Subject: Soldering robot for our own lines

Hello,

We assemble control boards in fourteen plants, and hand soldering of the through-hole parts now holds us up. Please design a benchtop soldering robot with two heads and two tables, so that one side can be loaded while the other solders. We would take 200 a year. Our own fitters repair them at our cost, so wearing parts should come from ordinary trade suppliers, and an iron should be changed within 15 minutes.

The boards are 87.6 x 45.6 x 1.6 mm with 5.5 mm corner radii, three to a load, with parts up to 40 mm tall. Each has two 3.1 mm tooling holes, at (-40.5, -10) and (40.5, 14) from its centre. A table must carry 5 kg and a head 2 kg. An iron has to come at a joint from any side, with its lean set by hand from 20 to 30 degrees off upright, and return within 0.1 mm. Tips run at up to 400 °C on 0.8 mm wire and must be cleaned without the operator. A 100 mm table or head move, fully loaded, may take 0.4 s.

The bench gives 1300 mm of width, 750 of depth and 850 of height, all movement included, and bears 90 kg. There is 230 V, with 800 W to spare, and air at 4 to 8 bar in 6 mm tube. Expect two shifts, 4,000 hours a year, with flux fumes and solder splashes. Electrical safety is to IEC 60204-1, with an emergency stop at each side. No head may drop when power fails.

We are aiming at 11,000 euro a machine. I take it that you have the usual machine builder's shop, with sheet metal, welding, turning, milling and assembly, and suppliers for castings, mouldings, gears, extrusions, grinding, coatings and electronics.

Regards,
Head of production engineering

The designer's answer:

**What loads the machine**

Soldering forces are small; moving mass sets the drives. I estimate a table with its fixture at 2.2 kg, so 7.2 kg moves with the 5 kg load. A head with its slides, iron and feeder comes to about 7 kg, or 9 kg with its payload. A 100 mm move in 0.4 s calls for 2.5 m/s² with a peak of 500 mm/s, or for more acceleration at a lower speed. I aim for 600 mm/s on the two level axes and 400 mm/s on Z. Return to a joint within 0.1 mm matters more than strength.

**Each side needs its own fore-and-aft axis**

A travelling gantry would tie both heads to one fore-and-aft position, and one side could not solder while the other waits to be loaded. I fix the bridge and move the tables instead. Each table travels 400 mm. At the front its rear edge stands 142 mm ahead of the head cover, clear for loading.

Both heads share one pair of rails on the bridge, 315 mm of travel each, with a buffered post between them. Two separate arms would need two stiff roots and four rails.

The beam is a closed aluminium box, 94 mm high. With both heads taken at mid-span, it sags 176 N x 950³ / (48 x 69,000 x 1.96 million) = 0.02 mm. The columns are 80 mm deep but only 30 mm wide. If both heads accelerate the same way at 4 m/s², each column takes 9 x 4 = 36 N and sways 36 x 396³ / (12 x 69,000 x 136,000) = 0.02 mm with rigid ends. That is the soft direction, and real joints will add to it.

**Belts, because a screw would have to spin too fast**

A 10 mm lead screw needs 3,600 rpm for 600 mm/s, beyond a stepper's useful range. A 20-tooth, 3 mm pitch pulley moves the belt 60 mm a turn, so 600 rpm is enough. Servos would add encoders and cost that these loads do not need.

The rated 60 N takes 60 N x 9.55 mm = 0.57 N m from a 1.2 N m motor. With 10 N lost to friction, the table accelerates at 50 / 7.2 = 6.9 m/s² and the head could reach 50 / 9 = 5.6 m/s². At full lean, 2 kg at the tip would then turn the iron: 2 kg x 5.6 m/s² x 0.126 m = 1.4 N m, against the 1.2 N m that holds it. The controller therefore keeps X to 4 m/s². A 100 mm move takes 0.25 s for the table and 0.32 s for the head. Lifting is slower: 60 N less 36 N of weight and 10 N of friction leaves 14 N for 3.7 kg, or 3.8 m/s², and 100 mm takes 0.36 s. One motor size serves X, Y and Z, which keeps the price and the fitters' stock down.

A full step is 0.3 mm at 200 steps a turn, so the 0.1 mm depends on microstepping and low friction.

**Keeping solder out of the slides**

Splashes fall straight on the tables' drives. Bellows would collect them and burn. I close each Y unit with a fixed aluminium cover and let the saddle reach round it through slots at both sides, with 1.5 mm above and below its arms. The rails are bought profile guides, 12 mm wide on Y and 15 mm on X, each against a milled shoulder. They are not sealed, so the blocks' own wipers must deal with fine flux.

**A head that stays up and an iron that turns**

Z carries about 3.7 kg, or 36 N. A belt does not hold by itself, so the motor has a spring-applied 1 N m brake: 1 / 0.00955 = 105 N. The tip drops 61 mm to the board at 18 degrees of lean and 92 mm at 35 degrees, which settles the 100 mm stroke. With Z at the top, the tip stands 66 mm above the board at 18 degrees.

The iron turns on a 12 mm steel shaft in two preloaded 6000 bearings. A 0.42 N m motor through 20 to 60 teeth gives 1.26 N m, against a 1.2 N m peak. The shaft is long: 1 N of side push at the tip bends it 0.05 mm. Two newtons would use up the 0.1 mm, and a downward press bends it too, since the tip stands off the axis. The bending under the real tip force has to be worked out, and the shaft thickened if it takes too much of that.

Below it, two screws lock the lean anywhere from 17 to 35 degrees. The iron floats 4 mm on two small rails, so a high pad lifts it instead of being crushed. The spring adds 0.24 N/mm x 4 mm = 1 N at rest, and 1.9 N at full float, to the weight of the floating parts.

**Wire and clean tips**

Each feeder rides on its head, so the tube to the needle follows only Z and the iron's turning, not the travel along the beam. A 16 mm knurled roller at one turn a second feeds 50 mm/s. A sprung ball bearing pinches the wire with 7.1 N/mm x 4.2 mm = 30 N.

A brush would wear and need changing. An air blast uses the supply that is there. The regulator is set to 2.5 bar, because the jointed hose bears 3 bar. The dross falls into a cup that lifts out.

**Boards are loaded away from the heat**

The boards lie in an aluminium carrier with a hinged lid, located by pins in their tooling holes. The carrier drops on two 6 mm pins, both at the front, so it cannot seat the wrong way round. Black anodised aluminium takes the heat, and solder does not wet it.

**Made 200 times a year**

Beam, columns, side rails, fascia and Y beds are 6063 extrusions. The beam alone uses 0.96 m x 200 = 192 m of profile a year, and a die gives its channels and thick corners without milling. What remains to machine is mainly rail seats, slots, windows and holes. Castings would need patterns and still have the same faces milled.

Carriages, slides and clamps are milled from 6061 plate or bar, with inside corners that suit the cutters. Head covers, decks, floor and rear panel are laser-cut sheet, bent where needed. I mould and stamp nothing. Stations, irons, guides, belts, motors, drivers and valves are bought.

**Power, stops and moving leads**

The motor supply gives 350 W, the logic supply 75 W and the two stations 300 W, together 725 W. That leaves 75 W for losses. Either emergency stop opens a safety relay. Its contactor cuts the drives and irons, and the Z brakes close.

The heads' leads rise through the columns and beam into one 55 mm radius chain a head. The iron's lead shares that chain. The controllers tell each other when their head is clear of the middle, where the irons could meet.

**Building and repairing it**

The base is built and wired first. The Y units get their rails, motors and belts on a bench and are bolted on before their saddles and covers. The beam is fitted with rails, motors and carriages before it goes on the columns. Slides and spindles follow, then chains, covers, feeders and irons. An iron comes out downward once its feed needle is off and the two M3 screws of its cap are undone. The electrics sit on the floor panel, which comes off from below, so the machine must be lifted or tipped for that work. At 72 kg that is no job for hands: the frame needs lifting eyes for a hoist, and a stand must hold it while the floor is off. Both have to be worked out: the weight lies ahead of the columns, so eyes on the bridge alone would let the front hang down, and the floor encloses the feet, so a plain stand under them would trap it.

**Check against the brief**

- Bench space: met without the guard. The feeders' thumb screws sweep 1152 mm, the depth from stop buttons to air gauge is about 653 mm, and the height is 760 mm, against 1300, 750 and 850 mm.
- Mass: 72 kg estimated without the guard, and 72 + 2 x 5 + 2 x 2 = 86 kg with both tables and both heads loaded, against 90 kg; to be weighed. That leaves 4 kg for the guard, fume suction and lifting eyes, and whatever goes beyond that must rest on the floor, not on the bench.
- Three boards a load, with the given holes: met. Three 88 x 46 mm pockets take the 87.6 x 45.6 mm boards, with 3 mm pins at the given spots for the 3.1 mm holes.
- 40 mm parts: partly met. They pass under the raised tip with 26 mm to spare, but one close to a joint can foul the feed needle. There the iron must be turned so that the needle comes in beside the part; this is to be tried on real boards. In the lid for a board with 40 mm parts, the windows reach 16 mm past them toward the latch, so that the lid can swing clear: 45 mm from the hinge, about the nearest a part can stand, that takes √(45² + 40²) - 45 = 15 mm. The two lids in the model are for parts up to 17 mm tall.
- 5 kg a table: met; 7.2 kg is 71 N on four guide blocks of 2.84 kN each, and the drive moves it at 6.9 m/s². 2 kg a head: met by the X and Z drives and the brake. With all of it at the tip and at full lean, X at its limit of 4 m/s² puts 2 kg x 4 m/s² x 0.126 m = 1.0 N m on the iron's drive, which has 1.2 N m. The iron's own overhang must still be added to that; if it is too much, X can slow toward 2.5 m/s² within the 0.4 s. The screw that locks the lean has little to spare at full lean and is to be tested.
- 0.4 s move: met by calculation, with lifting the slowest at 0.36 s; lost steps to be tested, since nothing measures position.
- Any side of a joint: partly missed. At 30 degrees of lean the tip stands 114 mm off its turning axis. Pointing to the rear it then misses the front board and half the middle one, and pointing outward it misses the inner 30 to 34 mm of the boards. Less lean misses less. Stations and the other iron also limit some angles near the ends of X. The rear miss is 77 mm, so the iron mount must bring the tip within 114 - 77 = 37 mm of the turning axis at 30 degrees, which also cures the outward miss; its clearance and the cleaner's place have to be worked out again.
- Lean of 20 to 30 degrees: met, 17 to 35.
- Return within 0.1 mm: to be tested.
- 400 °C and 0.8 mm wire: met; the stations reach 450 °C, and the needle is made for 0.8 mm wire.
- Tip cleaning: automatic; its effect is to be tested.
- 230 V: met; inlet, supplies and stations are rated for it. 800 W: to be tested; the rated outputs alone come to 725 W.
- Air at 4 to 8 bar: met; the regulator takes 10 bar and has 6 mm fittings.
- 4,000 hours a year: the guides' life isn't shown and has to be worked out with the heads' overhang, first for the two blocks on each Z rail; belts, chains and wipers are to be tested in flux.
- IEC 60204-1: to be tested. A stop at each side: met, with a button near each end of the fascia.
- No dropping head: met, 105 N against 36 N.
- Trade spares: partly missed. Guides, belts, bearings and irons are trade parts, but the feed roller, wire guide and small springs are made to our own drawings. They must give way to catalogue parts, and the feeder be altered to suit.
- Iron change in 15 minutes: to be tested; drawing its lead through the chain and setting the needle again are the slow parts.
- 11,000 euro: not costed; parts and labour must be priced before release. Belts, open-loop steppers, shared rails, extrusions and bought stations serve it.

The machine has no guard of its own, and the cell alone is not enough to protect the operator's hands. It must get screens round and between its two sides, and a door at each table whose interlock stops that side; their room, weight and cost have to be worked out. Nor does it draw off the flux fumes: a suction nozzle by each iron must be added, with a filter or duct for its air. Its room, weight and cost have to be worked out too, and so has its fan's power, since the machine itself needs nearly all of the 800 W. The model that follows has none of the changes asked for here, and all of them must be made before release.

design.py (build123d, millimetres) builds the pieces and their assembly, and ends with product, the parts list, where each made piece names the folder of its shop programs. Its other words: bodies: what moves as one, the first standing still; joins: how the copies of a body hold; joints: a tree, each at 0 in the pose drawn; stops: copies that meet at the end of a range; couples: gears, screws, belts and cables; springs: their two ends; cables: drawn only; order: each copy with the way it comes from, and how far; show: about six seconds of the product at work; slings: cloth or cord fast to two bodies; yearly: how many are made in a year; spec: the ratings, loads, sizes and flows of such a product; drives: what moves each axis; tools: tool points with their payload; tolerances: datums, sizes and fits that matter, by piece. Part 1 of 5:

FILE: design.py
"""Benchtop soldering robot with two heads and two tables."""
import math
from collections import defaultdict
from contextlib import contextmanager

from build123d import *

UP, DOWN, LEFT, RIGHT, FRONT, BACK = (0, 0, 1), (0, 0, -1), (-1, 0, 0), (1, 0, 0), (0, -1, 0), (0, 1, 0)
ON, UNDER = (Align.CENTER, Align.CENTER, Align.MIN), (Align.CENTER, Align.CENTER, Align.MAX)
SIDES = {"left": -1, "right": 1}
PITCH = {3: 0.5, 4: 0.7, 5: 0.8, 6: 1, 8: 1.25}  # ISO 261 coarse threads
TAP_DRILL = {3: 2.5, 4: 3.3, 5: 4.2, 6: 5, 8: 6.8}
CLEAR = {3: 3.4, 4: 4.5, 5: 5.5, 6: 6.6, 8: 9}  # ISO 273 medium
HEAD_ROOM = {3: 6.2, 4: 7.8, 5: 9.5}
LEAD_IN, DOWEL_HOLE, DOWEL_SLIP, DOWEL_DEEP = 0.5, 3.97, 4.05, 8  # ISO 2338 dowels of 4 m6 are pressed into one piece and slip into the other
CLINCH = {3: (4.2, 6.3, 1.5), 4: (5.4, 7.9, 2)}  # self-clinching nuts: hole, body, height


def grid(xs, ys, z=0):
    return [(x, y, z) for x in xs for y in ys]


def pair(half, middle=0):
    return middle - half, middle + half


# ---- Base: y runs back from the nose of the fascia ----
HALF, BASE_Z, DECK_Z, DEPTH = 460, 20, 125, 585
FASCIA_Y, DECK_T, FLOOR_T, REAR_T, CAP_T = 44, 2, 2, 1.5, 3
SIDE_L, SIDE_H, SIDE_TOP, SIDE_WALL = DEPTH - REAR_T - FASCIA_Y, DECK_Z - BASE_Z, 20, 4
SIDE_FOOT, SIDE_FLANGE, LEDGE_W, LEDGE_Z, LEDGE_T = 45, 8, 35, 83, 6
SIDE_PORTS = [(-7, 7), (-10, 81.5)]
CROSS_HALF, CROSS_W, CROSS_H, CROSS_NOTCH = HALF - SIDE_TOP, 20, 30, (60, 10)
CROSS_Y, CROSS_SCREW_X = (54, 290, 495), 432.5
STRIP_W, STRIP_T, STRIP_NOTCH = 30, 2, 30.4  # the strip that closes the seam between the decks
FASCIA_SCREWS, FASCIA_SCREW_Z, FASCIA_LEG = (-350, -100, 100, 350), 115, (38, 109)
NOSE, CREST, FASCIA_T, STEP = (2, 81), (26, DECK_Z), 3, (7, 41)
SLOPE = math.atan2(CREST[1] - NOSE[1], CREST[0] - NOSE[0])
SLOPE_OUT = (0, -math.sin(SLOPE), math.cos(SLOPE))
CAP_SCREWS = [(41, 114), (8, 84.5), (8, 74), (13, 26)]
BUTTON_X, BUTTON_UP, STOP_X, STOP_UP = [96 + 48 * k for k in range(5)], 27.5, 403, 28
SWITCH_AT, SWITCH_CUT = (86, 74), (22.2, 30.2)
INLET_AT, INLET_CUT, INLET_SCREW = (125, 72), (32, 27.5), 20  # IEC 60320 C14 with fuse drawer
WRIST_SOCKET = (156, 76)
FOOT_X, FOOT_Y, FOOT_D = 432, (110, 530), 30
FLOOR_FRONT, FLOOR_SIDE_X, FLOOR_SIDE_Y = 12, 435, (60, 230, 400, 570)
FLOOR_NOSE_X, FLOOR_NOSE_Y = (-330, -110, 110, 330), 30
FLANGE_HALF, FLANGE_TOP, FLANGE_SCREW_X, FLANGE_SCREW_Z = 414, 39, (-300, -100, 100, 300), 31  # the floor's rear edge, bent up

# ---- Electrics in the base ----
DRIVER_X, DRIVER_Y, DRIVER_EAR = [150 + 48 * k for k in range(5)], 392, 56
SUPPLY_AT, SUPPLY_SIZE, SUPPLY_HOLES = (-62, 408), (115, 215, 30), grid(pair(25), pair(75))
LOGIC_AT, LOGIC_SIZE, LOGIC_HOLES = (62, 400), (97, 99, 30), grid(pair(31), pair(37))
BOARD_AT, BOARD_SIZE, BOARD_HOLES, BOARD_POST = (230, 190), (160, 100, 1.6), grid(pair(75), pair(45)), 10
BOARD_PLUGS = {"supply": (-71, 18), "brake": (-71, 2), "safety": (-71, -14), "valve": (71, 18), "station": (71, -4), "link": (71, -20), "buttons": (-52, -41), "pendant": (52, 41)}
DRIVER_PLUGS, SENSOR_PLUGS = [(20 * k - 56, 41) for k in range(5)], [(18 * k - 22, -41) for k in range(5)]
DIN_Y, DIN_SCREW, FUSE_X, RELAY_X, CONTACTOR_X, TERMINAL_X = 190, 84, {-1: -64, 1: -50}, -16, 24, (54, 62, 70)
# width, length, height of the terminals and of the nose; relay and contactor have the low housing of DIN 43880
MODULE_SIZE, FUSE_SIZE, TERMINAL_SIZE = (35, 90, 48, 68), (8.2, 62, 46, 60), (6.2, 94, 44, 52)
FILTER_AT, FILTER_EAR, EARTH_AT, TERMINAL_EARTH, SOCKET_EARTH = (375, 205), 37, (385, 135), (138, 160), (402, 108)
RAIL_EARTH, DECK_EARTH, PANEL_EARTH, BOND_RUN = (425, 290), (360, 530), -150, 70
VALVE_AT, VALVE_HOLES = (100, 535), grid(pair(24), [9])
REAR_Z, FAN_X, FAN_HOLES = 70, 0, grid(pair(25), pair(25))
AIR_FILTER_X, AIR_FILTER_Z, AIR_FILTER_HOLES = 150, 81, pair(24)
PENDANT_X, PENDANT_HOLES, GLAND_X, AIR_HOLE_X, GROMMET_D, VENT_X = 330, pair(12.5), (385, 412), 70, 12, 270

# ---- Belt drives: HTD 3M, 15 wide, 20 teeth, 60 mm a turn ----
BELT_PITCH, BELT_W, BELT_TEETH, BELT_BACK, BELT_LAND, BELT_TOOTH = 3, 15, 20, 0.8, 0.38, (0.9, 0.5, 1.15)
BELT_R, BELT_LIFT, BELT_SQUEEZE, CARRIAGE_GAP = BELT_TEETH * BELT_PITCH / (2 * math.pi), 2, 0.15, 20
PULLEY_SLOT, TENSION = (31, 25), 3
JAW_L, JAW_H, JAW_W, JAW_TEETH, JAW_GROOVE = 32, 18.5, 8, 10, (1.5, 1.25)  # the grooves are narrower than the belt's teeth, which wedge in them
JAW_BOSS, JAW_PLATE, JAW_STEP, JAW_WINDOW = (15, 5.5), 4, -2.7, (-1.6, 17)  # the jaws' bosses stand in a window of the carriage
JAW_SCREWS, JAW_CROSS = grid(pair(12.5), [4.6]), grid(pair(4), [0], 1.2)
MOTOR_HOLES, MOTOR_PILOT = grid(pair(23.57), pair(23.57)), 38.1  # NEMA 23
SMALL_HOLES, SMALL_PILOT = grid(pair(15.5), pair(15.5)), 22  # NEMA 17
MOUNT_SIZE, MOUNT_SLOTS = (70, 78, 6), grid(pair(15), pair(34))
# size: rail height, hole pitch, counterbore, block height, gap, width, length, hole pitches, thread depth
GUIDES = {9: (6.5, 20, 3.5, 10, 2, 20, 28.9, 10, 15, 3), 12: (8, 25, 4.5, 13, 3, 27, 34.7, 15, 20, 3.5), 15: (10, 40, 4.5, 16, 4, 32, 42.1, 20, 25, 4)}
SENSOR_HOLES, FLAG_HOLES, FLAG_SIZE = grid([7.2], pair(4)), grid([0], (8, 15)), (12, 20, 1)

# ---- Y units: x runs forward from the motor, y across, z up from the deck ----
Y_UNIT_X, Y_POSE, Y_ENDS = {-1: -243, 1: 197}, {-1: 298, 1: 325}, (114.5, 514.5)
Y_W, Y_H, Y_END_T, Y_MOTOR, Y_CENTRES = 116, 32, 3, 544, 471
Y_FRONT, Y_REAR = Y_MOTOR - FASCIA_Y - Y_END_T, Y_MOTOR - DEPTH + Y_END_T
Y_FLOOR, Y_SEAT, Y_CHANNEL, Y_LIP = 3, 10, 24, (3, 15.5)
Y_RAIL, Y_RAIL_L, Y_BLOCK, Y_JAW, Y_DOWEL = 31, 525, 30, 6, 43
RAIL_EDGE = (2.5, 1)  # width and height of the milled shoulder that each X and Y rail lies against
Y_MID = (Y_FRONT + Y_REAR) / 2
Y_BED_SCREWS = grid([Y_MOTOR - CROSS_Y[0] - 3, *(Y_MOTOR - y for y in CROSS_Y[1:])], pair(50.5), Y_SEAT)
Y_BED_DOWELS = grid([Y_MOTOR - y for y in CROSS_Y[1:]], [Y_DOWEL], Y_SEAT)
Y_END_LOW, Y_END_HIGH, Y_COVER_T, Y_BEAD = (43, 5.5), (54.5, 28.2), 2, (7, 7.5)
Y_SENSOR, Y_FLAG, Y_LEAD, LEAD_HOLE = (483.5, -17), 54, (468, -18), 6.5
SADDLE_L, SADDLE_T, SADDLE_WEB, SADDLE_EAR, CHEEK, CHEEK_TOP = 119, 6, (45.5, 50), 6, (60, 68), 12
TABLE_SCREWS = grid(pair(45), pair(64))
BUMPER_SIZE, BUMPERS = (12, 8), grid([0], pair(46.5), 20)  # they stand close to the end plate's screws

# ---- Tables and fixtures ----
TABLE_SIZE, TABLE_Z, TABLE_INBOARD, TABLE_NOTCH = (190, 210, 6), 160, 9, (72, 15)
POST_D, POST_H, CORNER, CORNER_POSTS = 14, 21, 45, [(-35, -9), (-9, -35)]
SEAT_T, GUIDE_T, GUIDE_W, GUIDE_LEAD = 10, 7, 15.5, 1
CARRIER_SIZE, LID_SIZE = (158, 178, 8), (158, 186, 4)
WORK_AT, WORK_SIZE = [(5, y) for y in (-54, 0, 54)], (88, 46, 1.6)
WORK_LEDGE, WORK_PIN_D, WORK_PINS = 7, 3, [(-40.5, -10, 0), (40.5, 14, 0)]
NEST_PIN_D, NEST_PIN_L, NEST_HOLES, PIN_PRESS, PIN_PLAY = 6, 45, grid(pair(70), pair(82)), 0.03, 0.05
NEST_PINS = NEST_HOLES[::2]  # both at the front, so that the carrier seats one way round only
CARRIER_FEET, FOOT_POST = grid(pair(60), pair(55)), 25  # on a bench the carrier stands clear of its latch
LID_FEET, LATCH_SCREWS, LATCH_NOTCH, KEEPER_SIZE, KEEPER_SCREWS = grid(pair(53), pair(85)), pair(5), (7, 12), (9, 38), grid([74], pair(14))
HINGE_Y, HINGE_SIZE, HINGE_SCREWS, HINGE_DROP, LEAF_T = pair(32), (19, 32), grid([14], pair(11)), 4.7, 1
PAD_SIZE, PAD_SEAT, LID_PADS = (8, 2), 1.4, {-1: [(-18, 14), (-3, -18)], 1: [(35, 0), (-8, -17)]}
LID_WINDOWS = {-1: [(-33, 4, 16, 30), (-31, -18, 14, 8), (15, 4, 52, 32), (23, -11, 36, 22)], 1: [(-27, 0, 20, 32), (9, 4, 34, 22), (17, -6, 16, 30)]}

# ---- Bridge ----
COLUMN_W, COLUMN_Y, COLUMN_D = 30, 485, 80
COLUMN_PORTS, COLUMN_PORT_X, COLUMN_BOLTS, CABLE_WAY, CABLE_HOLE = (520, 551), 13, (45, 86), (535.5, 65), 18
COLUMN_DOWELS, DOWEL_ZONE, BEAM_DOWEL_X = list(zip(COLUMN_PORTS, (35.5, 110.5))), 0.06, 5.5
BEAM_Z, BEAM_H, BEAM_HALF, BEAM_END_T, BEAM_BACK = 529, 94, 480, 10, COLUMN_Y + COLUMN_D
BEAM_LIP, BEAM_SEAT, BEAM_FLOOR, BEAM_ROOM, BEAM_WALL, BEAM_CHANNEL = 484, 498, 502, 508, 4, 19.5
BEAM_BEAD, BEAM_WINDOW, BEAM_PORTS = (8, 7.5), (435, 82, 79), [(503, 40), (561, 43.2)]
X_COVER_Y, X_COVER_H, X_COVER_T, X_COVER_CROWN, X_COVER_SCREW = 472, 78, 2.5, 3, 20
X_COVER_SCREW_X = (-485, 0, 485)
X_POSE, X_ENDS, X_MOTOR, X_CENTRES = 260, (85, 400), 434, 390
X_RAIL, X_RAIL_L, X_BLOCK, BUFFER_Y, POST_W, POST_SCREW = 28, 950, 38.75, 480, 20, 10
CARRIAGE_SIZE, CARRIAGE_ARM = (120, 110, 8), (10.5, 10)
CARRIAGE_SCREWS, CARRIAGE_PINS = grid(pair(45), pair(49.75)), grid([0], pair(49.75))
X_SENSOR_Y, X_FLAG_DEEP = 520, 32
TRAY_HALF, TRAY_SIZE, TRAY_SCREWS = 452, (35, 17, 1.5), (-360, -120, 120, 360)
CHAIN_R, CHAIN_H, CHAIN_W, CHAIN_WALL, CHAIN_LINK = 55, 20, 30, 1.5, 21.6
CHAIN_BEND_X, CHAIN_LOW, CHAIN_HIGH, CHAIN_END = 153, 257, 109, 20
CHAIN_FOOT_HOLES, CHAIN_LUG_HOLES, CHAIN_LUG_Z = grid([30], pair(8)), (4, 16), 18
HOOK_AT, HOOK_SCREWS, HOOK_SIZE = (500, 196), (30, 55), (26, 65, 24, 16, 3)
STATION_X, STATION_Y, STATION_SIZE = 403, 476, (110, 108, 283)
STRAP_Z, STRAP_SCREWS, STRAP_X = 330, pair(15), (-40, 20)
CLEANER_X, CLEANER_Y, CLEANER_SIZE, CLEANER_WALL = {-1: -361, 1: 331}, 293, (42, 100, 95), 3
CLEANER_SCREWS, HOSE_Z = pair(10), 47
CLEANER_FEET, CLEANER_AIR, CLEANER_RISER, FITTING_HOLE = grid([0], (-20, 35)), -38.5, (-32, 55), 15
CUP_W, CUP_Y, CUP_H, CUP_WALL, CUP_RIM = 35, (-27.5, 46), 36, 2, 8

# ---- Heads: x from the middle of the cover, y and z as the machine's ----
HEAD_W, HEAD_FRONT, HEAD_BACK, HOOD_BACK, HEAD_LOW, HEAD_TOP, HOOD_LOW = 112, 362, 464, 562, 470, 755, 615
HEAD_T, HEAD_CHAMFER, HEAD_BEND, HOOD_T = 1.2, 13, 4, 1.5
VENT_Y, VENT_Z, VENT_SIZE = 528, (656, 673, 690), (36, 5)
COVER_SCREW_Y, COVER_SCREW_Z, COVER_PLAY = 459, (490, 622, 698), 0.3
Z_PLATE_W, Z_PLATE_T, Z_PLATE_Z, Z_FACE = HEAD_W - 2 * (HEAD_T + COVER_PLAY), 10, (472, 752), HEAD_BACK - 10
Z_BELT_X, Z_MOTOR, Z_CENTRES, Z_CLAMP, Z_RANGE = 24, 714, 222, 634, (-95, 5)
Z_RAIL_L, Z_RAIL_Z, Z_BLOCKS = 200, 578, (598, 634)
SLIDE_X, SLIDE_Z, SLIDE_FRONT, SLIDE_PAD = (-50, 30), (585, 668), 427, 28
Z_STOPS, Z_FLAG, Z_LEAD = [(4, 481), (-42, 682)], (2, 662), (-28, 720)
HOOD_SCREWS, HOOD_HOLE = [(-30, 632), (40, 632)], (41, 660)
R_X, R_Y, R_POSE, R_HOME = -20, 400, {-1: 0, 1: 192}, {-1: 0, 1: 180}  # at home both irons point inward
HOUSING_Z, HOUSING_H, HOUSING_W, HOUSING_FLANGE, HOUSING_LIP = 585, 42, 36, (54, 8), (22, 3)
HOUSING_SCREWS, HOUSING_TOP = [(x, z) for x in pair(22.5) for z in (9, 33)], grid(pair(14), pair(14))
R_BEARING, R_PLATE_T, R_CENTRES, R_TEETH = (10, 26, 8), 5, 48.28, (60, 20, 90)  # bearing 6000; GT2 belt, 180 long
SHAFT_D, SHAFT_LOW, SHAFT_STEPS, SHAFT_TOP_D, SHAFT_FLAT = 12, 410, (588, 625, 634, 658.8), 8, 0.5
R_FLAT, R_FLAG_Z, R_FLAG_SIZE, CROSS_PIN_Z = 1, 658, (20, 7, 1), 13.5
R_BALLS, R_LANDS, BALL_PLAY = (18, 4.76), (15.1, 15.7), 0.03  # the 6000's pitch circle and ball, and the gap between its rings
WAVE_SIZE = (21.4, 25.6, 0.3, 1.4)  # the bearings' wave washer: bore, diameter, sheet, fitted height

# ---- Iron mounts: z along the iron from its tip, x square to it toward the needle ----
TILT, TIP, TILT_RANGE, FLOAT = 18, (82, 266), (17, 35), 4  # over all this range the tip reaches both board and cleaner
CLAMP_SIZE, CLAMP_SLIT, CLAMP_SCREWS, CLAMP_SCREW_Y = (30, 34, 27), 1.5, (6.5, 20.5), 11.5
PIVOT, LOCK_R, TILT_HOLE = (1, 428), 12.5, 4.3
TILT_T, TILT_SPAN, TILT_SCREWS = 10, (-15, 160, 189), (170, 182)
FLOAT_FACE, FLOAT_T, FLOAT_HALF, FLOAT_Z, FLOAT_RAIL, FLOAT_RAIL_L = -51, 6, 47, (108, 158), 34, 48
STEM_Z, STEM_D, STEM_SCREWS, BRACKET_SIZE, FLOAT_PIN_Y = 131, 26, pair(7), (8, 92, 30), 14
FLOAT_SPRING, SPRING_SEAT = (-37, -22), (5.2, 3)
HOLDER_D, HOLDER_BORE, HOLDER_Z, HOLDER_FOOT, HOLDER_NECK, HOLDER_FLAT = 35, 16, (94, 103, 137, 160), 32, 23, -15
CAP_Z, CAP_SCREW_Y, CAP_GAP = (111, 136), 12, 1
RING_D, RING_T, RING_SLIT, RING_ARM, RING_EAR, RING_SCREWS = 48, 8, 2.2, (46, 12), (34, 14), (-28.5, 40.5)
ROD_X, ROD_D, ROD_Z = 32, 5, (41, 122)
NEEDLE_ANGLE, NEEDLE_CLAMP, SWIVEL_Z, SWIVEL_SIZE, PIN_D = 52, 54, 48, (11, 10, 12), 8

# ---- Feeders: x outboard from the wire, y as the machine's, z from the rollers ----
FEEDER_X, FEEDER_Z, FEEDER_W, FEEDER_Y, FEEDER_SPAN = 118, 599, 68, (403, 447), (-31, 45)
FEEDER_WALL, FEEDER_LIP, FEEDER_POST, WIRE_Y = 8, 6, (15, 428, 7), 425
ROLLER_D, WINDOW, FEEDER_COVER_T, FEEDER_COVER_INSET, FEEDER_COVER_SCREW = 16, (34, 17), 1, 3, (443, 26)
LEVER_PIVOT, LEVER_W, LEVER_T, THUMB_Y, THUMB_TIP = 24, 10, 9.8, 434, 24
DETECTOR_SCREWS, DETECTOR_LEAD, ARCH_SCREWS = [(-17, 30), (-7, 30)], (-12, 432), [(x, 35) for x in pair(26)]
ARCH_W, ARCH_T, ARCH_LOW, SPINDLE_Z, ARCH_WINDOW = 70, 3, 27, 126, (32, 58, 81)
ARCH_POSTS, ARCH_POST_L = [(x, z) for x in pair(28) for z in pair(12.5, 71)], 20
SPINDLE_D, SPINDLE_L, COLLAR_SIZE, GUIDE_SIZE = 10, 72, (13, 8), (15, 14, 6.5, 6)
FEEDER_BRACKET = (113, 44, 21.5, 3)


# ---- Features ----
def facing(spots, way):
    return [Location(Plane(spot, z_dir=way)) for spot in spots]


def holes(spots, way, d, depth):
    """Holes that open toward way."""
    with Locations(*facing(spots, way)):
        Cylinder(d / 2, depth, align=UNDER, mode=Mode.SUBTRACT)


def blind_taps(spots, way, m, depth):
    holes(spots, way, m, depth)
    holes(spots, way, TAP_DRILL[m], depth + 3 * PITCH[m])


def counterbores(spots, way, m, depth, sink):
    holes(spots, way, CLEAR[m], depth)
    holes(spots, way, HEAD_ROOM[m], sink)


def lead_ins(spots, way, d):
    with Locations(*facing(spots, way)):
        Cone(d / 2, d / 2 + LEAD_IN, LEAD_IN, align=UNDER, mode=Mode.SUBTRACT)


def block(x, y, z, mode=Mode.ADD):
    with Locations((sum(x) / 2, sum(y) / 2, sum(z) / 2)):
        Box(abs(x[1] - x[0]), abs(y[1] - y[0]), abs(z[1] - z[0]), mode=mode)


def pegs(spots, way, d, height):
    with Locations(*facing(spots, way)):
        Cylinder(d / 2, height, align=ON)


def shifted(spots, x=0, y=0, z=0):
    return [(a + x, b + y, c + z) for a, b, c in spots]


def outline(points, mode=Mode.ADD):
    """A polygon in the open sketch, whichever way round its corners are given."""
    area = sum(a[0] * b[1] - b[0] * a[1] for a, b in zip(points, [*points[1:], points[0]]))
    Polygon(*(points if area > 0 else points[::-1]), align=None, mode=mode)


def both_sides(half):
    """A section that is symmetric about its upright axis."""
    return [*half, *((-x, y) for x, y in half[::-1])]


def span(x, y, radius=0, mode=Mode.ADD):
    with Locations((sum(x) / 2, sum(y) / 2)):
        size = abs(x[1] - x[0]), abs(y[1] - y[0])
        RectangleRounded(*size, radius, mode=mode) if radius else Rectangle(*size, mode=mode)


def round_off(sketch, corners, radius):
    fillet([v for v in sketch.vertices() if any(math.dist((v.X, v.Y), c) < 1e-3 for c in corners)], radius)


def folded(line, t, radius, plane):
    """The section of a sheet t thick, bent along its middle line with that inside radius."""
    points = [Vector(*p) for p in line]
    ways = [(b - a).normalized() for a, b in zip(points, points[1:])]
    turns = list(zip([ways[0], *ways], [*ways, ways[-1]]))
    shifts = [Vector(-a.Y - b.Y, a.X + b.X) * (t / 2 / (1 + a.dot(b))) for a, b in turns]
    edges = [[((p + s * side).X, (p + s * side).Y) for p, s in zip(points, shifts)] for side in (1, -1)]
    with BuildSketch(plane) as section:
        outline(edges[0] + edges[1][::-1])
        for k in range(1, len(points) - 1):
            outer = turns[k][0].cross(turns[k][1]).Z > 0
            round_off(section, [edges[not outer][k]], radius)
            round_off(section, [edges[outer][k]], radius + t)
    return section.sketch


def turned(profile):
    """A solid of revolution about z through (radius, z)."""
    with BuildSketch(Plane.XZ) as section:
        outline(profile)
    revolve(section.sketch, Axis.Z)


def sleeve_profile(bore, d, length, edge=0.3):
    return [(bore / 2, 0), (d / 2 - edge, 0), (d / 2, edge), (d / 2, length - edge), (d / 2 - edge, length), (bore / 2, length)]


def on_slope(x, up):
    return x, NOSE[0] + up * math.cos(SLOPE), NOSE[1] + up * math.sin(SLOPE)


def rail_holes(size, length, every=1):
    count = int((length - 10) // GUIDES[size][1]) + 1
    return [(k - (count - 1) / 2) * GUIDES[size][1] for k in range(count) if min(k, count - 1 - k) % every == 0]


def block_holes(size, middles, z=0):
    along, across = GUIDES[size][7:9]
    return [(x + a, y + b, z) for x, y, _ in middles for a in pair(along / 2) for b in pair(across / 2)]


def tilted(x, z):
    """A point beside the R axis, as the iron mount sees it."""
    c, s = math.cos(math.radians(TILT)), math.sin(math.radians(TILT))
    return (x - TIP[0]) * c + (z - TIP[1]) * s, (z - TIP[1]) * c - (x - TIP[0]) * s


Y_RAIL_SCREWS = grid([Y_MID + x for x in rail_holes(12, Y_RAIL_L, 2)], pair(Y_RAIL), Y_SEAT)
Y_BLOCKS, X_BLOCKS = grid(pair(Y_BLOCK), pair(Y_RAIL)), grid(pair(X_BLOCK), pair(X_RAIL))
Y_FLAG_SCREWS = [(Y_FLAG, Y_SENSOR[1] - y, 0) for _, y, _ in FLAG_HOLES]
Y_SENSOR_SCREWS = [(Y_SENSOR[0] + x, Y_SENSOR[1] + y, Y_FLOOR) for x, y, _ in SENSOR_HOLES]
X_RAIL_SCREWS = [(x, BEAM_SEAT, z) for x in rail_holes(15, X_RAIL_L, 2) for z in pair(X_RAIL)]
TABLE_POSTS = [(sx * (TABLE_SIZE[0] / 2 + x), sy * (TABLE_SIZE[1] / 2 + y), 0) for sx in (-1, 1) for sy in (-1, 1) for x, y in CORNER_POSTS]
CHAIN_Y = BEAM_BACK + 2 + CHAIN_W / 2
CHAIN_Z = BEAM_Z + BEAM_H / 2 + CHAIN_H / 2 + CHAIN_R
NEEDLE_WAY = (math.sin(math.radians(NEEDLE_ANGLE)), 0, math.cos(math.radians(NEEDLE_ANGLE)))
SWIVEL_PINS = [(ROD_X, SWIVEL_Z), (NEEDLE_CLAMP * NEEDLE_WAY[0], NEEDLE_CLAMP * NEEDLE_WAY[2])]
SWIVEL_PITCH = math.dist(*SWIVEL_PINS)
BRACKET_BACK = FLOAT_FACE + GUIDES[9][3]


# ================================ Base ================================
def side_rail_section(side):
    wall, top, ledge = -SIDE_WALL, -SIDE_TOP, LEDGE_Z - LEDGE_T
    slot = [(-7, SIDE_H), (-7, SIDE_H - 2), (-4.5, SIDE_H - 2), (-4.5, SIDE_H - 7), (-15.5, SIDE_H - 7), (-15.5, SIDE_H - 2), (-13, SIDE_H - 2), (-13, SIDE_H)]
    rim = [(0, 0), (0, SIDE_H), *slot, (top, SIDE_H), (top, LEDGE_Z), (-LEDGE_W, LEDGE_Z), (-LEDGE_W, ledge), (wall, ledge), (wall, 12), (-12, 12), (-12, SIDE_FLANGE), (-SIDE_FOOT, SIDE_FLANGE), (-SIDE_FOOT, 0)]
    with BuildSketch(Plane.XZ) as section:
        outline([(side * x, z) for x, z in rim])
        span((side * wall, side * (top + 4)), (LEDGE_Z + 3, SIDE_H - 10), 1, Mode.SUBTRACT)
    return section.sketch


def side_rail(side):
    def on_wall(y, z):
        return 0, y - FASCIA_Y, z - BASE_Z

    out = (side, 0, 0)
    with BuildPart() as rail:
        extrude(side_rail_section(side), SIDE_L, dir=BACK)
        holes([(side * (CROSS_SCREW_X - HALF), y - FASCIA_Y, LEDGE_Z) for y in CROSS_Y], UP, 5, LEDGE_T)
        holes([(side * (FLOOR_SIDE_X - HALF), y - FASCIA_Y, 0) for y in FLOOR_SIDE_Y], DOWN, 4, SIDE_FLANGE)
        holes([(side * (FOOT_X - HALF), y - FASCIA_Y, 0) for y in FOOT_Y], DOWN, 8, SIDE_FLANGE)
        holes([on_wall(y, z) for y in COLUMN_PORTS for z in COLUMN_BOLTS], out, CLEAR[8], SIDE_WALL)
        holes([on_wall(y, z) for y, z in COLUMN_DOWELS], out, DOWEL_SLIP, SIDE_WALL)
        holes([on_wall(*CABLE_WAY)], out, CABLE_HOLE, SIDE_WALL)
        blind_taps([(side * x, SIDE_L, z) for x, z in SIDE_PORTS], BACK, 4, 10)
        if side > 0:
            with BuildSketch(Plane.YZ):
                for at, cut in ((SWITCH_AT, SWITCH_CUT), (INLET_AT, INLET_CUT)):
                    with Locations(on_wall(*at)[1:]):
                        RectangleRounded(*cut, 2.2)
            extrude(amount=-SIDE_WALL, mode=Mode.SUBTRACT)
            holes([on_wall(INLET_AT[0], z) for z in pair(INLET_SCREW, INLET_AT[1])], out, 3, SIDE_WALL)
            holes([on_wall(*WRIST_SOCKET)], out, 6, SIDE_WALL)
            holes([(RAIL_EARTH[0] - HALF, RAIL_EARTH[1] - FASCIA_Y, 0)], DOWN, 4, SIDE_FLANGE)
    return rail.part


def make_side_rail_left():
    return side_rail(-1)


def make_side_rail_right():
    return side_rail(1)


def cross_member(row):
    """The front one is lower, to leave room behind the buttons and stops."""
    beds = [(x + b, Y_MOTOR - a - CROSS_Y[row], 0) for x in Y_UNIT_X.values() for a, b, _ in Y_BED_SCREWS[2 * row:2 * row + 2]]
    notch, seat = CROSS_HALF - CROSS_NOTCH[0], CROSS_NOTCH[1] - CROSS_H
    with BuildPart() as bar:
        with BuildSketch(Plane.XZ):
            span(pair(CROSS_HALF), (seat, 0))
            if row:
                span(pair(notch), (-CROSS_H, 0))
            span(pair(STRIP_NOTCH / 2), (-STRIP_T, 0), mode=Mode.SUBTRACT)
        extrude(amount=CROSS_W / 2, both=True)
        counterbores(grid(pair(CROSS_SCREW_X), [0]), UP, 5, CROSS_H, 6)
        blind_taps(beds, UP, 4, 11)
        if row:
            holes([(x + Y_DOWEL, 0, 0) for x in Y_UNIT_X.values()], UP, DOWEL_HOLE, DOWEL_DEEP)
        else:
            holes([(x, CROSS_W / 2, FASCIA_SCREW_Z - DECK_Z + DECK_T) for x in FASCIA_SCREWS], BACK, CLEAR[5], CROSS_W)
    return bar.part


def make_front_cross_member():
    return cross_member(0)


def make_cross_member():
    return cross_member(1)


STRIP_L = SIDE_L - 0.5


def make_seam_strip():
    """It lies in the cross members' notches and keeps solder and clippings out of the base."""
    with BuildPart() as strip:
        block(pair(STRIP_W / 2), (0, STRIP_L), (-STRIP_T, 0))
    return strip.part


def fascia_section():
    def inside(up):
        _, y, z = on_slope(0, up)
        return y - FASCIA_T * SLOPE_OUT[1], z - FASCIA_T * SLOPE_OUT[2]

    under = (DECK_Z - FASCIA_T - inside(0)[1]) / math.sin(SLOPE)
    with BuildSketch(Plane.YZ) as section:
        outline([NOSE, CREST, (FASCIA_Y, DECK_Z), (FASCIA_Y, FASCIA_LEG[1]), FASCIA_LEG, (FASCIA_LEG[0], DECK_Z - FASCIA_T), inside(under), inside(9.5), (13, NOSE[1] + 4), (13, NOSE[1])])
        round_off(section, [CREST], 3)
    return section.sketch


def make_fascia():
    with BuildPart() as fascia:
        extrude(fascia_section(), HALF, both=True)
        holes([on_slope(side * x, BUTTON_UP) for side in (-1, 1) for x in BUTTON_X], SLOPE_OUT, 19.2, FASCIA_T)
        holes([on_slope(x, STOP_UP) for x in pair(STOP_X)], SLOPE_OUT, 22.3, FASCIA_T)
        holes([(x, FASCIA_Y, FASCIA_SCREW_Z) for x in FASCIA_SCREWS], BACK, 5, FASCIA_Y - FASCIA_LEG[0])
        for side in (-1, 1):
            blind_taps([(side * HALF, y, z) for y, z in CAP_SCREWS[:2]], (side, 0, 0), 3, 8)
    return fascia.part


def front_rail_section():
    y, z = NOSE
    with BuildSketch(Plane.YZ) as section:
        outline([(y, z), (13, z), (13, z - 11), (y + 4, z - 11), (y + 4, STEP[1] + 4), (STEP[0] + 4, STEP[1] + 4), (STEP[0] + 4, BASE_Z + 11), (18, BASE_Z + 11),
                 (18, BASE_Z + SIDE_FLANGE), (FASCIA_Y, BASE_Z + SIDE_FLANGE), (FASCIA_Y, BASE_Z), (STEP[0], BASE_Z), STEP, (y, STEP[1])])
    return section.sketch


def make_front_rail():
    with BuildPart() as rail:
        extrude(front_rail_section(), HALF, both=True)
        holes(grid(FLOOR_NOSE_X, [FLOOR_NOSE_Y], BASE_Z), DOWN, 4, SIDE_FLANGE)
        for side in (-1, 1):
            blind_taps([(side * HALF, y, z) for y, z in CAP_SCREWS[2:]], (side, 0, 0), 3, 8)
    return rail.part


def make_fascia_cap():
    with BuildPart() as cap:
        with BuildSketch(Plane.YZ) as face:
            outline([NOSE, CREST, (FASCIA_Y, DECK_Z), (FASCIA_Y, BASE_Z), (STEP[0], BASE_Z), STEP, (NOSE[0], STEP[1])])
            round_off(face, [CREST, NOSE], 3)
        extrude(amount=CAP_T)
        holes([(CAP_T, y, z) for y, z in CAP_SCREWS], RIGHT, CLEAR[3], CAP_T)
    return cap.part


FLOOR_SCREWS = grid(pair(FLOOR_SIDE_X), FLOOR_SIDE_Y) + grid(FLOOR_NOSE_X, [FLOOR_NOSE_Y])
SUPPLY_SCREWS, LOGIC_SCREWS = shifted(SUPPLY_HOLES, *SUPPLY_AT), shifted(LOGIC_HOLES, *LOGIC_AT)
DRIVER_SCREWS = grid([side * x for side in (-1, 1) for x in DRIVER_X], pair(DRIVER_EAR, DRIVER_Y))
DIN_SCREWS, FILTER_SCREWS = grid(pair(DIN_SCREW), [DIN_Y]), grid(FILTER_AT[:1], pair(FILTER_EAR, FILTER_AT[1]))
BOARD_POSTS = [p for x in pair(BOARD_AT[0]) for p in shifted(BOARD_HOLES, x, BOARD_AT[1])]
VALVE_SCREWS = shifted(VALVE_HOLES, *VALVE_AT)
FLOOR_NUTS = {4: DRIVER_SCREWS + DIN_SCREWS + FILTER_SCREWS, 3: BOARD_POSTS + VALVE_SCREWS}
FLANGE_SCREWS = grid(FLANGE_SCREW_X, [0], FLANGE_SCREW_Z)
FLOOR_EARTHS = {"mains": (*EARTH_AT, 0), "terminals": (*TERMINAL_EARTH, 0), "socket": (*SOCKET_EARTH, 0),
                "rail": (RAIL_EARTH[0] - BOND_RUN, RAIL_EARTH[1], 0), "panel": (PANEL_EARTH, DEPTH - BOND_RUN, 0),
                **{word: (side * DECK_EARTH[0], DECK_EARTH[1], 0) for word, side in SIDES.items()}}


def make_floor():
    """It carries the electrics, and comes off past the feet. The rear panel is screwed to its flange, and each stiffens the other."""
    t, back = FLOOR_T, DEPTH - REAR_T
    with BuildPart() as floor:
        with BuildSketch():
            span(pair(HALF - 2), (FLOOR_FRONT, back - 3 * t), 3)
            with Locations((0, 95)), GridLocations(14, 0, 15, 1):  # cooling air comes in here
                SlotOverall(50, 5, rotation=90, mode=Mode.SUBTRACT)
        extrude(amount=-t)
        extrude(folded([(back - 4 * t, -t / 2), (back - t / 2, -t / 2), (back - t / 2, FLANGE_TOP - BASE_Z)], t, t, Plane.YZ), FLANGE_HALF, both=True)
        holes(shifted(FLANGE_SCREWS, y=back, z=-BASE_Z), BACK, CLINCH[4][0], t)
        holes(FLOOR_SCREWS + SUPPLY_SCREWS, UP, CLEAR[4], FLOOR_T)
        holes(LOGIC_SCREWS, UP, CLEAR[3], FLOOR_T)
        holes(grid(pair(FOOT_X), FOOT_Y), UP, FOOT_D + 3, FLOOR_T)
        holes(list(FLOOR_EARTHS.values()), UP, 4, FLOOR_T)
        for m, spots in FLOOR_NUTS.items():
            holes(spots, UP, CLINCH[m][0], FLOOR_T)
    return floor.part


REAR_SCREWS = [(side * (HALF + x), 0, BASE_Z + z) for side in (-1, 1) for x, z in SIDE_PORTS]
FAN_SCREWS = [(FAN_X + x, 0, REAR_Z + z) for x, z, _ in FAN_HOLES]
PENDANT_SCREWS = [(x + a, 0, REAR_Z) for x in pair(PENDANT_X) for a in PENDANT_HOLES]
AIR_FILTER_SCREWS = [(AIR_FILTER_X + x, 0, AIR_FILTER_Z) for x in AIR_FILTER_HOLES]
GLANDS, AIR_HOLE = grid([side * x for side in (-1, 1) for x in GLAND_X], [0], REAR_Z), (AIR_HOLE_X, 0, REAR_Z)


def make_rear_panel():
    with BuildPart() as panel:
        with BuildSketch(Plane.XZ):
            span(pair(HALF), (BASE_Z - FLOOR_T, DECK_Z - DECK_T), 2)
            for row in range(-3, 4):  # fan grille
                with Locations((FAN_X, REAR_Z + 7 * row)):
                    SlotOverall(round(2 * math.sqrt(26 ** 2 - (7 * row) ** 2)), 4, mode=Mode.SUBTRACT)
            with Locations(*[(x, REAR_Z) for x in pair(VENT_X)]), GridLocations(10, 0, 6, 1):
                SlotOverall(50, 4, rotation=90, mode=Mode.SUBTRACT)
            with Locations(*[(x, REAR_Z) for x in pair(PENDANT_X)]):  # DE-9 sockets
                RectangleRounded(19.6, 11.4, 2, mode=Mode.SUBTRACT)
        extrude(amount=REAR_T)
        holes(REAR_SCREWS + FLANGE_SCREWS + FAN_SCREWS, BACK, CLEAR[4], REAR_T)
        holes(PENDANT_SCREWS + AIR_FILTER_SCREWS, BACK, CLEAR[3], REAR_T)
        holes(GLANDS, BACK, 12.2, REAR_T)  # M12 cable glands
        holes([AIR_HOLE], BACK, GROMMET_D, REAR_T)
        holes([(PANEL_EARTH, 0, REAR_Z)], BACK, 4, REAR_T)
    return panel.part


def deck_holes(side):
    """For the Y bed's screws and dowels."""
    return [(Y_UNIT_X[side] + b, Y_MOTOR - a, 0) for a, b, _ in Y_BED_SCREWS + Y_BED_DOWELS]


def deck(side):
    x = Y_UNIT_X[side]
    with BuildPart() as panel:
        with BuildSketch():
            span((side * 0.4, side * (CROSS_HALF - 0.4)), (FASCIA_Y + 0.4, DEPTH), 1)
            span(pair(42, x), (Y_MOTOR - 40, DEPTH + 10), 3, Mode.SUBTRACT)  # motor
            span((x - 25, x + 10), (50, 90), 3, Mode.SUBTRACT)  # idler nut, sensor screws and lead
        extrude(amount=-DECK_T)
        holes(deck_holes(side), UP, 5.5, DECK_T)
        holes(shifted(CLEANER_FEET, CLEANER_X[side], CLEANER_Y), UP, CLINCH[4][0], DECK_T)
        holes([(CLEANER_X[side], CLEANER_Y + CLEANER_AIR, 0)], UP, FITTING_HOLE, DECK_T)
        holes([(side * DECK_EARTH[0], DECK_EARTH[1], 0)], UP, 4, DECK_T)  # earth stud
    return panel.part


def make_deck_left():
    return deck(-1)


def make_deck_right():
    return deck(1)


# ================================ Parts that the belt axes share ================================
def make_motor_plate():
    with BuildPart() as plate:
        with BuildSketch():
            RectangleRounded(*MOUNT_SIZE[:2], 5)
            Circle(MOTOR_PILOT / 2 + 0.05, mode=Mode.SUBTRACT)
            with Locations(*MOUNT_SLOTS):
                SlotCenterToCenter(2 * TENSION, CLEAR[4], mode=Mode.SUBTRACT)
        extrude(amount=MOUNT_SIZE[2])
        holes(MOTOR_HOLES, DOWN, 5, MOUNT_SIZE[2])
        lead_ins([(0, 0, 0)], DOWN, MOTOR_PILOT + 0.1)
    return plate.part


JAW_FACE, JAW_BACK = BELT_R - BELT_LAND, BELT_R + BELT_BACK - BELT_SQUEEZE


def make_toothed_belt_clamp():
    boss, high = JAW_BOSS
    with BuildPart() as jaw:
        with BuildSketch(Plane.XZ.offset(-JAW_FACE)):
            span(pair(JAW_L / 2), (-JAW_H, 0))
            span(pair(boss / 2), (0, high))
        extrude(amount=JAW_W)
        with BuildSketch(), Locations((0, JAW_FACE)), GridLocations(BELT_PITCH, 0, JAW_TEETH, 1):
            Rectangle(JAW_GROOVE[0], 2 * JAW_GROOVE[1])
        extrude(amount=JAW_H, both=True, mode=Mode.SUBTRACT)
        blind_taps(JAW_SCREWS, UP, 3, 8.5)
        holes(shifted(JAW_CROSS, y=JAW_FACE), BACK, 3, JAW_W)
    return jaw.part


def make_plain_belt_clamp():
    """Two screws draw it on to the belt's back until its step meets the toothed jaw."""
    (boss, high), back, shoulder = JAW_BOSS, JAW_BACK + JAW_PLATE, -3.5
    with BuildPart() as jaw:
        with BuildSketch(Plane.XZ.offset(-back)) as face:
            span(pair(JAW_L / 2), (-JAW_H, shoulder))
            span(pair(boss / 2), (shoulder, high))
            round_off(face, [(x, shoulder) for x in pair(boss / 2)], 3.2)
        extrude(amount=back - JAW_FACE)
        block(pair(JAW_L), (JAW_FACE, JAW_BACK), (-JAW_H, JAW_STEP), Mode.SUBTRACT)
        holes(shifted(JAW_CROSS, y=back), BACK, CLEAR[3], back - JAW_FACE)
    return jaw.part


def jaw_window(at, depth):
    """It fits the jaws' bosses along the belt, and so takes the drive's force."""
    with BuildSketch(Plane(at)) as opening:
        span(pair(JAW_BOSS[0] / 2 + 0.05), JAW_WINDOW, 2.6)
    extrude(opening.sketch, depth, mode=Mode.SUBTRACT)


def flag(depth):
    length, foot, t = FLAG_SIZE
    with BuildPart() as vane:
        extrude(folded([(foot, -t / 2), (0, -t / 2), (0, -depth)], t, t, Plane.YZ), length / 2, both=True)
        holes(FLAG_HOLES, UP, CLEAR[3], t)
    return vane.part


def make_home_flag():
    return flag(13)


def make_x_home_flag():
    return flag(X_FLAG_DEEP)


# ================================ Y units ================================
Y_SEAT_EDGE = Y_RAIL + 12 / 2


def y_bed_section():
    """As extruded, with a pad for each rail."""
    w, pad, top = Y_W / 2, Y_SEAT_EDGE + RAIL_EDGE[0], Y_SEAT + RAIL_EDGE[1]
    with BuildSketch(Plane.YZ) as section:
        outline(both_sides([(w, 0), (w, Y_LIP[1]), (w - Y_LIP[0], Y_LIP[1]), (w - Y_LIP[0], Y_SEAT), (pad, Y_SEAT), (pad, top), (Y_CHANNEL, top), (Y_CHANNEL, Y_FLOOR)]))
    return section.sketch


def make_y_bed():
    with BuildPart() as bed:
        extrude(Pos(Y_REAR, 0, 0) * y_bed_section(), Y_FRONT - Y_REAR, dir=RIGHT)
        block((Y_REAR, Y_FRONT), pair(Y_SEAT_EDGE), (Y_SEAT, Y_H), Mode.SUBTRACT)  # seats and shoulders for the rails
        holes(Y_BED_DOWELS, UP, DOWEL_SLIP, Y_SEAT)
        with BuildSketch():
            SlotOverall(*PULLEY_SLOT)
        extrude(amount=Y_FLOOR, mode=Mode.SUBTRACT)
        holes(Y_RAIL_SCREWS, UP, 3, Y_SEAT)
        counterbores(Y_BED_SCREWS, UP, 4, Y_SEAT, 4.5)
        holes(shifted(MOUNT_SLOTS, z=Y_SEAT), UP, 4, Y_SEAT)
        holes([(Y_CENTRES, 0, Y_FLOOR)], UP, 5.1, Y_FLOOR)
        holes(Y_SENSOR_SCREWS, UP, 3, Y_FLOOR)
        holes([(*Y_LEAD, Y_FLOOR)], UP, LEAD_HOLE, Y_FLOOR)
        for x, way in ((Y_FRONT, RIGHT), (Y_REAR, LEFT)):
            blind_taps([(x, y, Y_END_LOW[1]) for y in pair(Y_END_LOW[0])], way, 4, 8)
    return bed.part


def y_cover_section():
    w = Y_W / 2
    with BuildSketch(Plane.YZ) as section:
        outline(both_sides([(w, Y_H), (w, Y_H - Y_BEAD[1]), (w - Y_BEAD[0], Y_H - Y_BEAD[1]), (w - Y_BEAD[0], Y_H - Y_COVER_T)]))
        round_off(section, [(-w, Y_H), (w, Y_H)], 1.5)
    return section.sketch


def make_y_cover():
    with BuildPart() as cover:
        extrude(Pos(Y_REAR, 0, 0) * y_cover_section(), Y_FRONT - Y_REAR, dir=RIGHT)
        for x, way in ((Y_FRONT, RIGHT), (Y_REAR, LEFT)):
            blind_taps([(x, y, Y_END_HIGH[1]) for y in pair(Y_END_HIGH[0])], way, 3, 8)
    return cover.part


def make_y_end_plate():
    with BuildPart() as plate:
        with BuildSketch(Plane.YZ):
            span(pair(Y_W / 2), (0, Y_H), 1.5)
        extrude(amount=Y_END_T)
        for (y, z), m in ((Y_END_LOW, 4), (Y_END_HIGH, 3)):
            holes([(Y_END_T, a, z) for a in pair(y)], RIGHT, CLEAR[m], Y_END_T)
    return plate.part


def make_saddle():
    """It reaches round the cover through the slots at both sides."""
    with BuildPart() as saddle:
        with BuildSketch(Plane.YZ):
            outline(both_sides([(SADDLE_WEB[0], 0), (SADDLE_WEB[0], -SADDLE_EAR), (CHEEK[1], -SADDLE_EAR), (CHEEK[1], CHEEK_TOP), (CHEEK[0], CHEEK_TOP), (CHEEK[0], 0), (SADDLE_WEB[1], 0), (SADDLE_WEB[1], SADDLE_T)]))
        extrude(amount=SADDLE_L / 2, both=True)
        jaw_window(Pos(Y_JAW, 0, 0), SADDLE_T)
        counterbores(block_holes(12, Y_BLOCKS, SADDLE_T) + shifted(JAW_SCREWS, Y_JAW, z=SADDLE_T), UP, 3, SADDLE_T, 3)
        holes(shifted(Y_FLAG_SCREWS, z=SADDLE_T), UP, 3, SADDLE_T)
        blind_taps(shifted(TABLE_SCREWS, z=CHEEK_TOP), UP, 4, 9)
    return saddle.part


# ================================ Tables and fixtures ================================
def make_table():
    w, l, t = TABLE_SIZE
    with BuildPart() as table:
        with BuildSketch() as face:
            Rectangle(w, l)
            with Locations((0, -l / 2), (0, l / 2)):
                Rectangle(TABLE_NOTCH[0], 2 * TABLE_NOTCH[1], mode=Mode.SUBTRACT)
            with Locations((-w / 2, 0), (w / 2, 0)):
                Rectangle(2 * TABLE_NOTCH[1], TABLE_NOTCH[0], mode=Mode.SUBTRACT)
            fillet(face.vertices(), 5.5)
        extrude(amount=t)
        holes(shifted(TABLE_POSTS, z=t), UP, 4, t)
        holes(shifted(NEST_HOLES, z=t), UP, NEST_PIN_D - PIN_PRESS, t)  # one pair serves on the left, the other on the right
        holes([(y - TABLE_INBOARD, x, t) for x, y, _ in TABLE_SCREWS], UP, CLEAR[4], t)
    return table.part


def make_table_post():
    with BuildPart() as post:
        turned(sleeve_profile(CLEAR[4], POST_D, POST_H, LEAD_IN))
    return post.part


def make_corner_seat():
    with BuildPart() as seat:
        with BuildSketch():
            span((-CORNER, 0), (-CORNER, 0), 5.5)
        extrude(amount=SEAT_T)
        holes([(x, y, SEAT_T) for x, y in CORNER_POSTS], UP, CLEAR[4], SEAT_T)
        pin = sum(size / 2 - at for size, at in zip(TABLE_SIZE[:2], NEST_HOLES[-1])) / 2
        holes([(-pin, -pin, SEAT_T)], UP, NEST_PIN_D + 4, SEAT_T)
    return seat.part


def make_corner_guide():
    with BuildPart() as guide:
        with BuildSketch() as face:
            outline([(0, 0), (-CORNER, 0), (-CORNER, -GUIDE_W), (-GUIDE_W, -GUIDE_W), (-GUIDE_W, -CORNER), (0, -CORNER)])
            round_off(face, [(0, 0), (-CORNER, 0), (0, -CORNER), (-GUIDE_W, -GUIDE_W)], 5.5)
            round_off(face, [(-CORNER, -GUIDE_W), (-GUIDE_W, -CORNER)], 2)
        extrude(amount=GUIDE_T)
        chamfer(guide.edges().group_by(Axis.Z)[-1], GUIDE_LEAD)
        counterbores([(x, y, GUIDE_T) for x, y in CORNER_POSTS], UP, 4, GUIDE_T, 4)
    return guide.part


HINGE_LID_SCREWS = [(x - CARRIER_SIZE[0] / 2, y + middle, 0) for middle in HINGE_Y for x, y, _ in HINGE_SCREWS]
WORK_PIN_SPOTS = [(x + a, y + b, 0) for x, y in WORK_AT for a, b, _ in WORK_PINS]


def pad_spots(side):
    return [(x + a, y + b, 0) for x, y in WORK_AT for a, b in LID_PADS[side]]


def make_board_carrier():
    """A hole and a slot locate it on the table's pins; two pins locate each board."""
    w, l, t = CARRIER_SIZE
    with BuildPart() as carrier:
        with BuildSketch():
            RectangleRounded(w, l, 8)
            with Locations(*WORK_AT):
                RectangleRounded(WORK_SIZE[0] - 2 * WORK_LEDGE, WORK_SIZE[1] - 10, 5.5, mode=Mode.SUBTRACT)
            with Locations(NEST_PINS[1]):
                SlotCenterToCenter(2, NEST_PIN_D + PIN_PLAY, mode=Mode.SUBTRACT)
        extrude(amount=t)
        with BuildSketch(Plane.XY.offset(t)), Locations(*WORK_AT):
            RectangleRounded(*WORK_SIZE[:2], 5.5)
        extrude(amount=-WORK_SIZE[2], mode=Mode.SUBTRACT)
        with BuildSketch(Plane.XY.offset(t)):  # room for the hinges' leaves and the latch's keeper
            for x, y, (deep, long) in [(-w / 2, y, HINGE_SIZE) for y in HINGE_Y] + [(w / 2, 0, KEEPER_SIZE)]:
                span(pair(deep + 1.5, x), pair(long / 2 + 1.5, y), 2.6)
        extrude(amount=-LEAF_T - 0.2, mode=Mode.SUBTRACT)
        holes(shifted(HINGE_LID_SCREWS + KEEPER_SCREWS, z=t), UP, 6.5, t)
        holes(shifted(NEST_PINS[:1], z=t), UP, NEST_PIN_D + PIN_PLAY, t)
        holes(shifted(WORK_PIN_SPOTS, z=t), UP, WORK_PIN_D - PIN_PRESS, t)
        holes(shifted(CARRIER_FEET, z=t), UP, 3, t)
        blind_taps([(w / 2, y, t / 2) for y in LATCH_SCREWS], RIGHT, 3, 8)
        blind_taps([(-w / 2, y, t - HINGE_DROP) for _, y, _ in HINGE_LID_SCREWS], LEFT, 3, 6.5)
    return carrier.part


def fixture_lid(side):
    w, l, t = LID_SIZE
    with BuildPart() as lid:
        with BuildSketch():
            RectangleRounded(w, l, 8)
            for x, y, wide, long in LID_WINDOWS[side]:
                with Locations(*[(a + x, b + y) for a, b in WORK_AT]):
                    RectangleRounded(wide, long, 3.5, mode=Mode.SUBTRACT)
            span(pair(LATCH_NOTCH[0], w / 2), pair(LATCH_NOTCH[1] / 2), 3.5, Mode.SUBTRACT)
        extrude(amount=t)
        holes(shifted(LID_FEET, z=t), UP, 4, t)
        holes(shifted(HINGE_LID_SCREWS + KEEPER_SCREWS, z=t), UP, 3, t)
        holes(shifted(NEST_HOLES, z=t), UP, NEST_PIN_D + 1, t)
        holes(pad_spots(side), DOWN, PAD_SIZE[0] + 0.2, PAD_SEAT)
    return lid.part


def make_fixture_lid_left():
    return fixture_lid(-1)


def make_fixture_lid_right():
    return fixture_lid(1)


# ================================ Bridge ================================
COLUMN_H = BEAM_Z - BEAM_H / 2 - BASE_Z

def column_section(side):
    a, b = (y - COLUMN_Y for y in COLUMN_PORTS)
    with BuildSketch() as section:
        span((0, side * COLUMN_W), (0, COLUMN_D), 2)
        for y in ((4, a - 6), (a + 6, b - 6), (b + 6, COLUMN_D - 4)):
            span((side * 4, side * (COLUMN_W - 4)), y, 1.5, Mode.SUBTRACT)
        with Locations(*[(x, y) for x in (0, side * COLUMN_W) for y in (24, COLUMN_D - 22)]):  # the lines along its flanks
            Rectangle(2, 2, mode=Mode.SUBTRACT)
    return section.sketch


def column(side):
    inward, outward = (-side, 0, 0), (side, 0, 0)
    with BuildPart() as post:
        extrude(column_section(side), COLUMN_H, dir=UP)
        blind_taps([(0, y - COLUMN_Y, z - BASE_Z) for y in COLUMN_PORTS for z in COLUMN_BOLTS], inward, 8, 18)
        holes([(0, CABLE_WAY[0] - COLUMN_Y, CABLE_WAY[1] - BASE_Z)], inward, CABLE_HOLE, 6)
        blind_taps([(side * COLUMN_PORT_X, y - COLUMN_Y, COLUMN_H) for y in COLUMN_PORTS], UP, 6, 18)
        holes([(0, y - COLUMN_Y, z - BASE_Z) for y, z in COLUMN_DOWELS], inward, DOWEL_HOLE, DOWEL_DEEP)
        holes([(side * BEAM_DOWEL_X, COLUMN_PORTS[0] - COLUMN_Y, COLUMN_H)], UP, DOWEL_HOLE, DOWEL_DEEP)
        holes([(side * COLUMN_W, HOOK_AT[0] - COLUMN_Y, HOOK_AT[1] + z - BASE_Z) for z in HOOK_SCREWS], outward, 4, 4)
        holes([(side * STRAP_X[1], COLUMN_D, STRAP_Z + z - BASE_Z) for z in STRAP_SCREWS], BACK, 3, 4)
    return post.part


def make_column_left():
    return column(-1)


def make_column_right():
    return column(1)


X_SEAT_EDGE, BEAM_PAD = X_RAIL + 15 / 2, BEAM_SEAT - RAIL_EDGE[1]


def beam_section():
    """As extruded, with a pad for each rail."""
    h, room, pad = BEAM_H / 2, BEAM_H / 2 - BEAM_WALL, X_SEAT_EDGE + RAIL_EDGE[0]
    rim = [(BEAM_FLOOR, BEAM_CHANNEL), (BEAM_PAD, BEAM_CHANNEL), (BEAM_PAD, pad), (BEAM_SEAT, pad), (BEAM_SEAT, h - 2.5), (BEAM_LIP, h - 2.5), (BEAM_LIP, h), (BEAM_BACK, h)]
    void = [(BEAM_ROOM, room), (BEAM_BACK - BEAM_BEAD[0], room), (BEAM_BACK - BEAM_BEAD[0], h - BEAM_BEAD[1]), (BEAM_BACK - 3, h - BEAM_BEAD[1])]
    with BuildSketch(Plane.YZ) as section:
        for half, mode in ((rim, Mode.ADD), (void, Mode.SUBTRACT)):
            outline([*half, *((y, -z) for y, z in half[::-1])], mode)
        round_off(section, [(BEAM_BACK, h), (BEAM_BACK, -h)], 2)
    return section.sketch


X_MOUNT_SCREWS = [(x + a, BEAM_PAD, z) for x in pair(X_MOTOR) for a, z, _ in MOUNT_SLOTS]
X_SENSOR_SCREWS = [(side * (X_ENDS[1] + x), X_SENSOR_Y + y, BEAM_H / 2) for side in (-1, 1) for x, y, _ in SENSOR_HOLES]
COLUMN_SCREWS = grid(pair(HALF + COLUMN_PORT_X), COLUMN_PORTS)
TRAY_SCREW_Z, BEAM_RISERS, KEY_HOLE = BEAM_H / 2 - 12, grid(pair(HALF + 9), CABLE_WAY[:1], -BEAM_H / 2), 11


def make_beam():
    web = BEAM_ROOM - BEAM_FLOOR
    with BuildPart() as beam:
        extrude(beam_section(), BEAM_HALF, both=True)
        block(pair(BEAM_HALF), (BEAM_PAD, BEAM_SEAT), pair(X_SEAT_EDGE), Mode.SUBTRACT)  # seats and shoulders for the rails
        with BuildSketch(Plane.XZ.offset(-BEAM_ROOM)), GridLocations(2 * X_MOTOR, 0, 2, 1):
            SlotOverall(*PULLEY_SLOT)
        extrude(amount=web, mode=Mode.SUBTRACT)
        with BuildSketch(Plane.XZ.offset(-BEAM_BACK)), GridLocations(2 * BEAM_WINDOW[0], 0, 2, 1):  # the motors go in here
            RectangleRounded(*BEAM_WINDOW[1:], 5.5)
        extrude(amount=3, mode=Mode.SUBTRACT)
        holes(X_RAIL_SCREWS, FRONT, 3, BEAM_ROOM - BEAM_SEAT)
        holes(X_MOUNT_SCREWS, FRONT, 4, BEAM_ROOM - BEAM_PAD)
        holes([(x, BEAM_FLOOR, 0) for x in pair(X_MOTOR - X_CENTRES)], FRONT, 5, web)
        holes([(0, BEAM_FLOOR, z) for z in pair(POST_SCREW)], FRONT, 4, web)
        holes(shifted(COLUMN_SCREWS, z=BEAM_H / 2), UP, KEY_HOLE, BEAM_WALL)
        holes(shifted(COLUMN_SCREWS, z=-BEAM_H / 2), DOWN, CLEAR[6], BEAM_WALL)
        holes(grid(pair(HALF + BEAM_DOWEL_X), COLUMN_PORTS[:1], -BEAM_H / 2), DOWN, DOWEL_SLIP, BEAM_WALL)
        holes(BEAM_RISERS, DOWN, CABLE_HOLE, BEAM_WALL)
        holes(X_SENSOR_SCREWS, UP, 3, BEAM_WALL)
        holes([(x, BEAM_BACK, TRAY_SCREW_Z) for x in TRAY_SCREWS], BACK, 3, 3)
        for side in (-1, 1):
            blind_taps([(side * BEAM_HALF, y, a) for y, z in BEAM_PORTS for a in pair(z)], (side, 0, 0), 4, 8)
    return beam.part
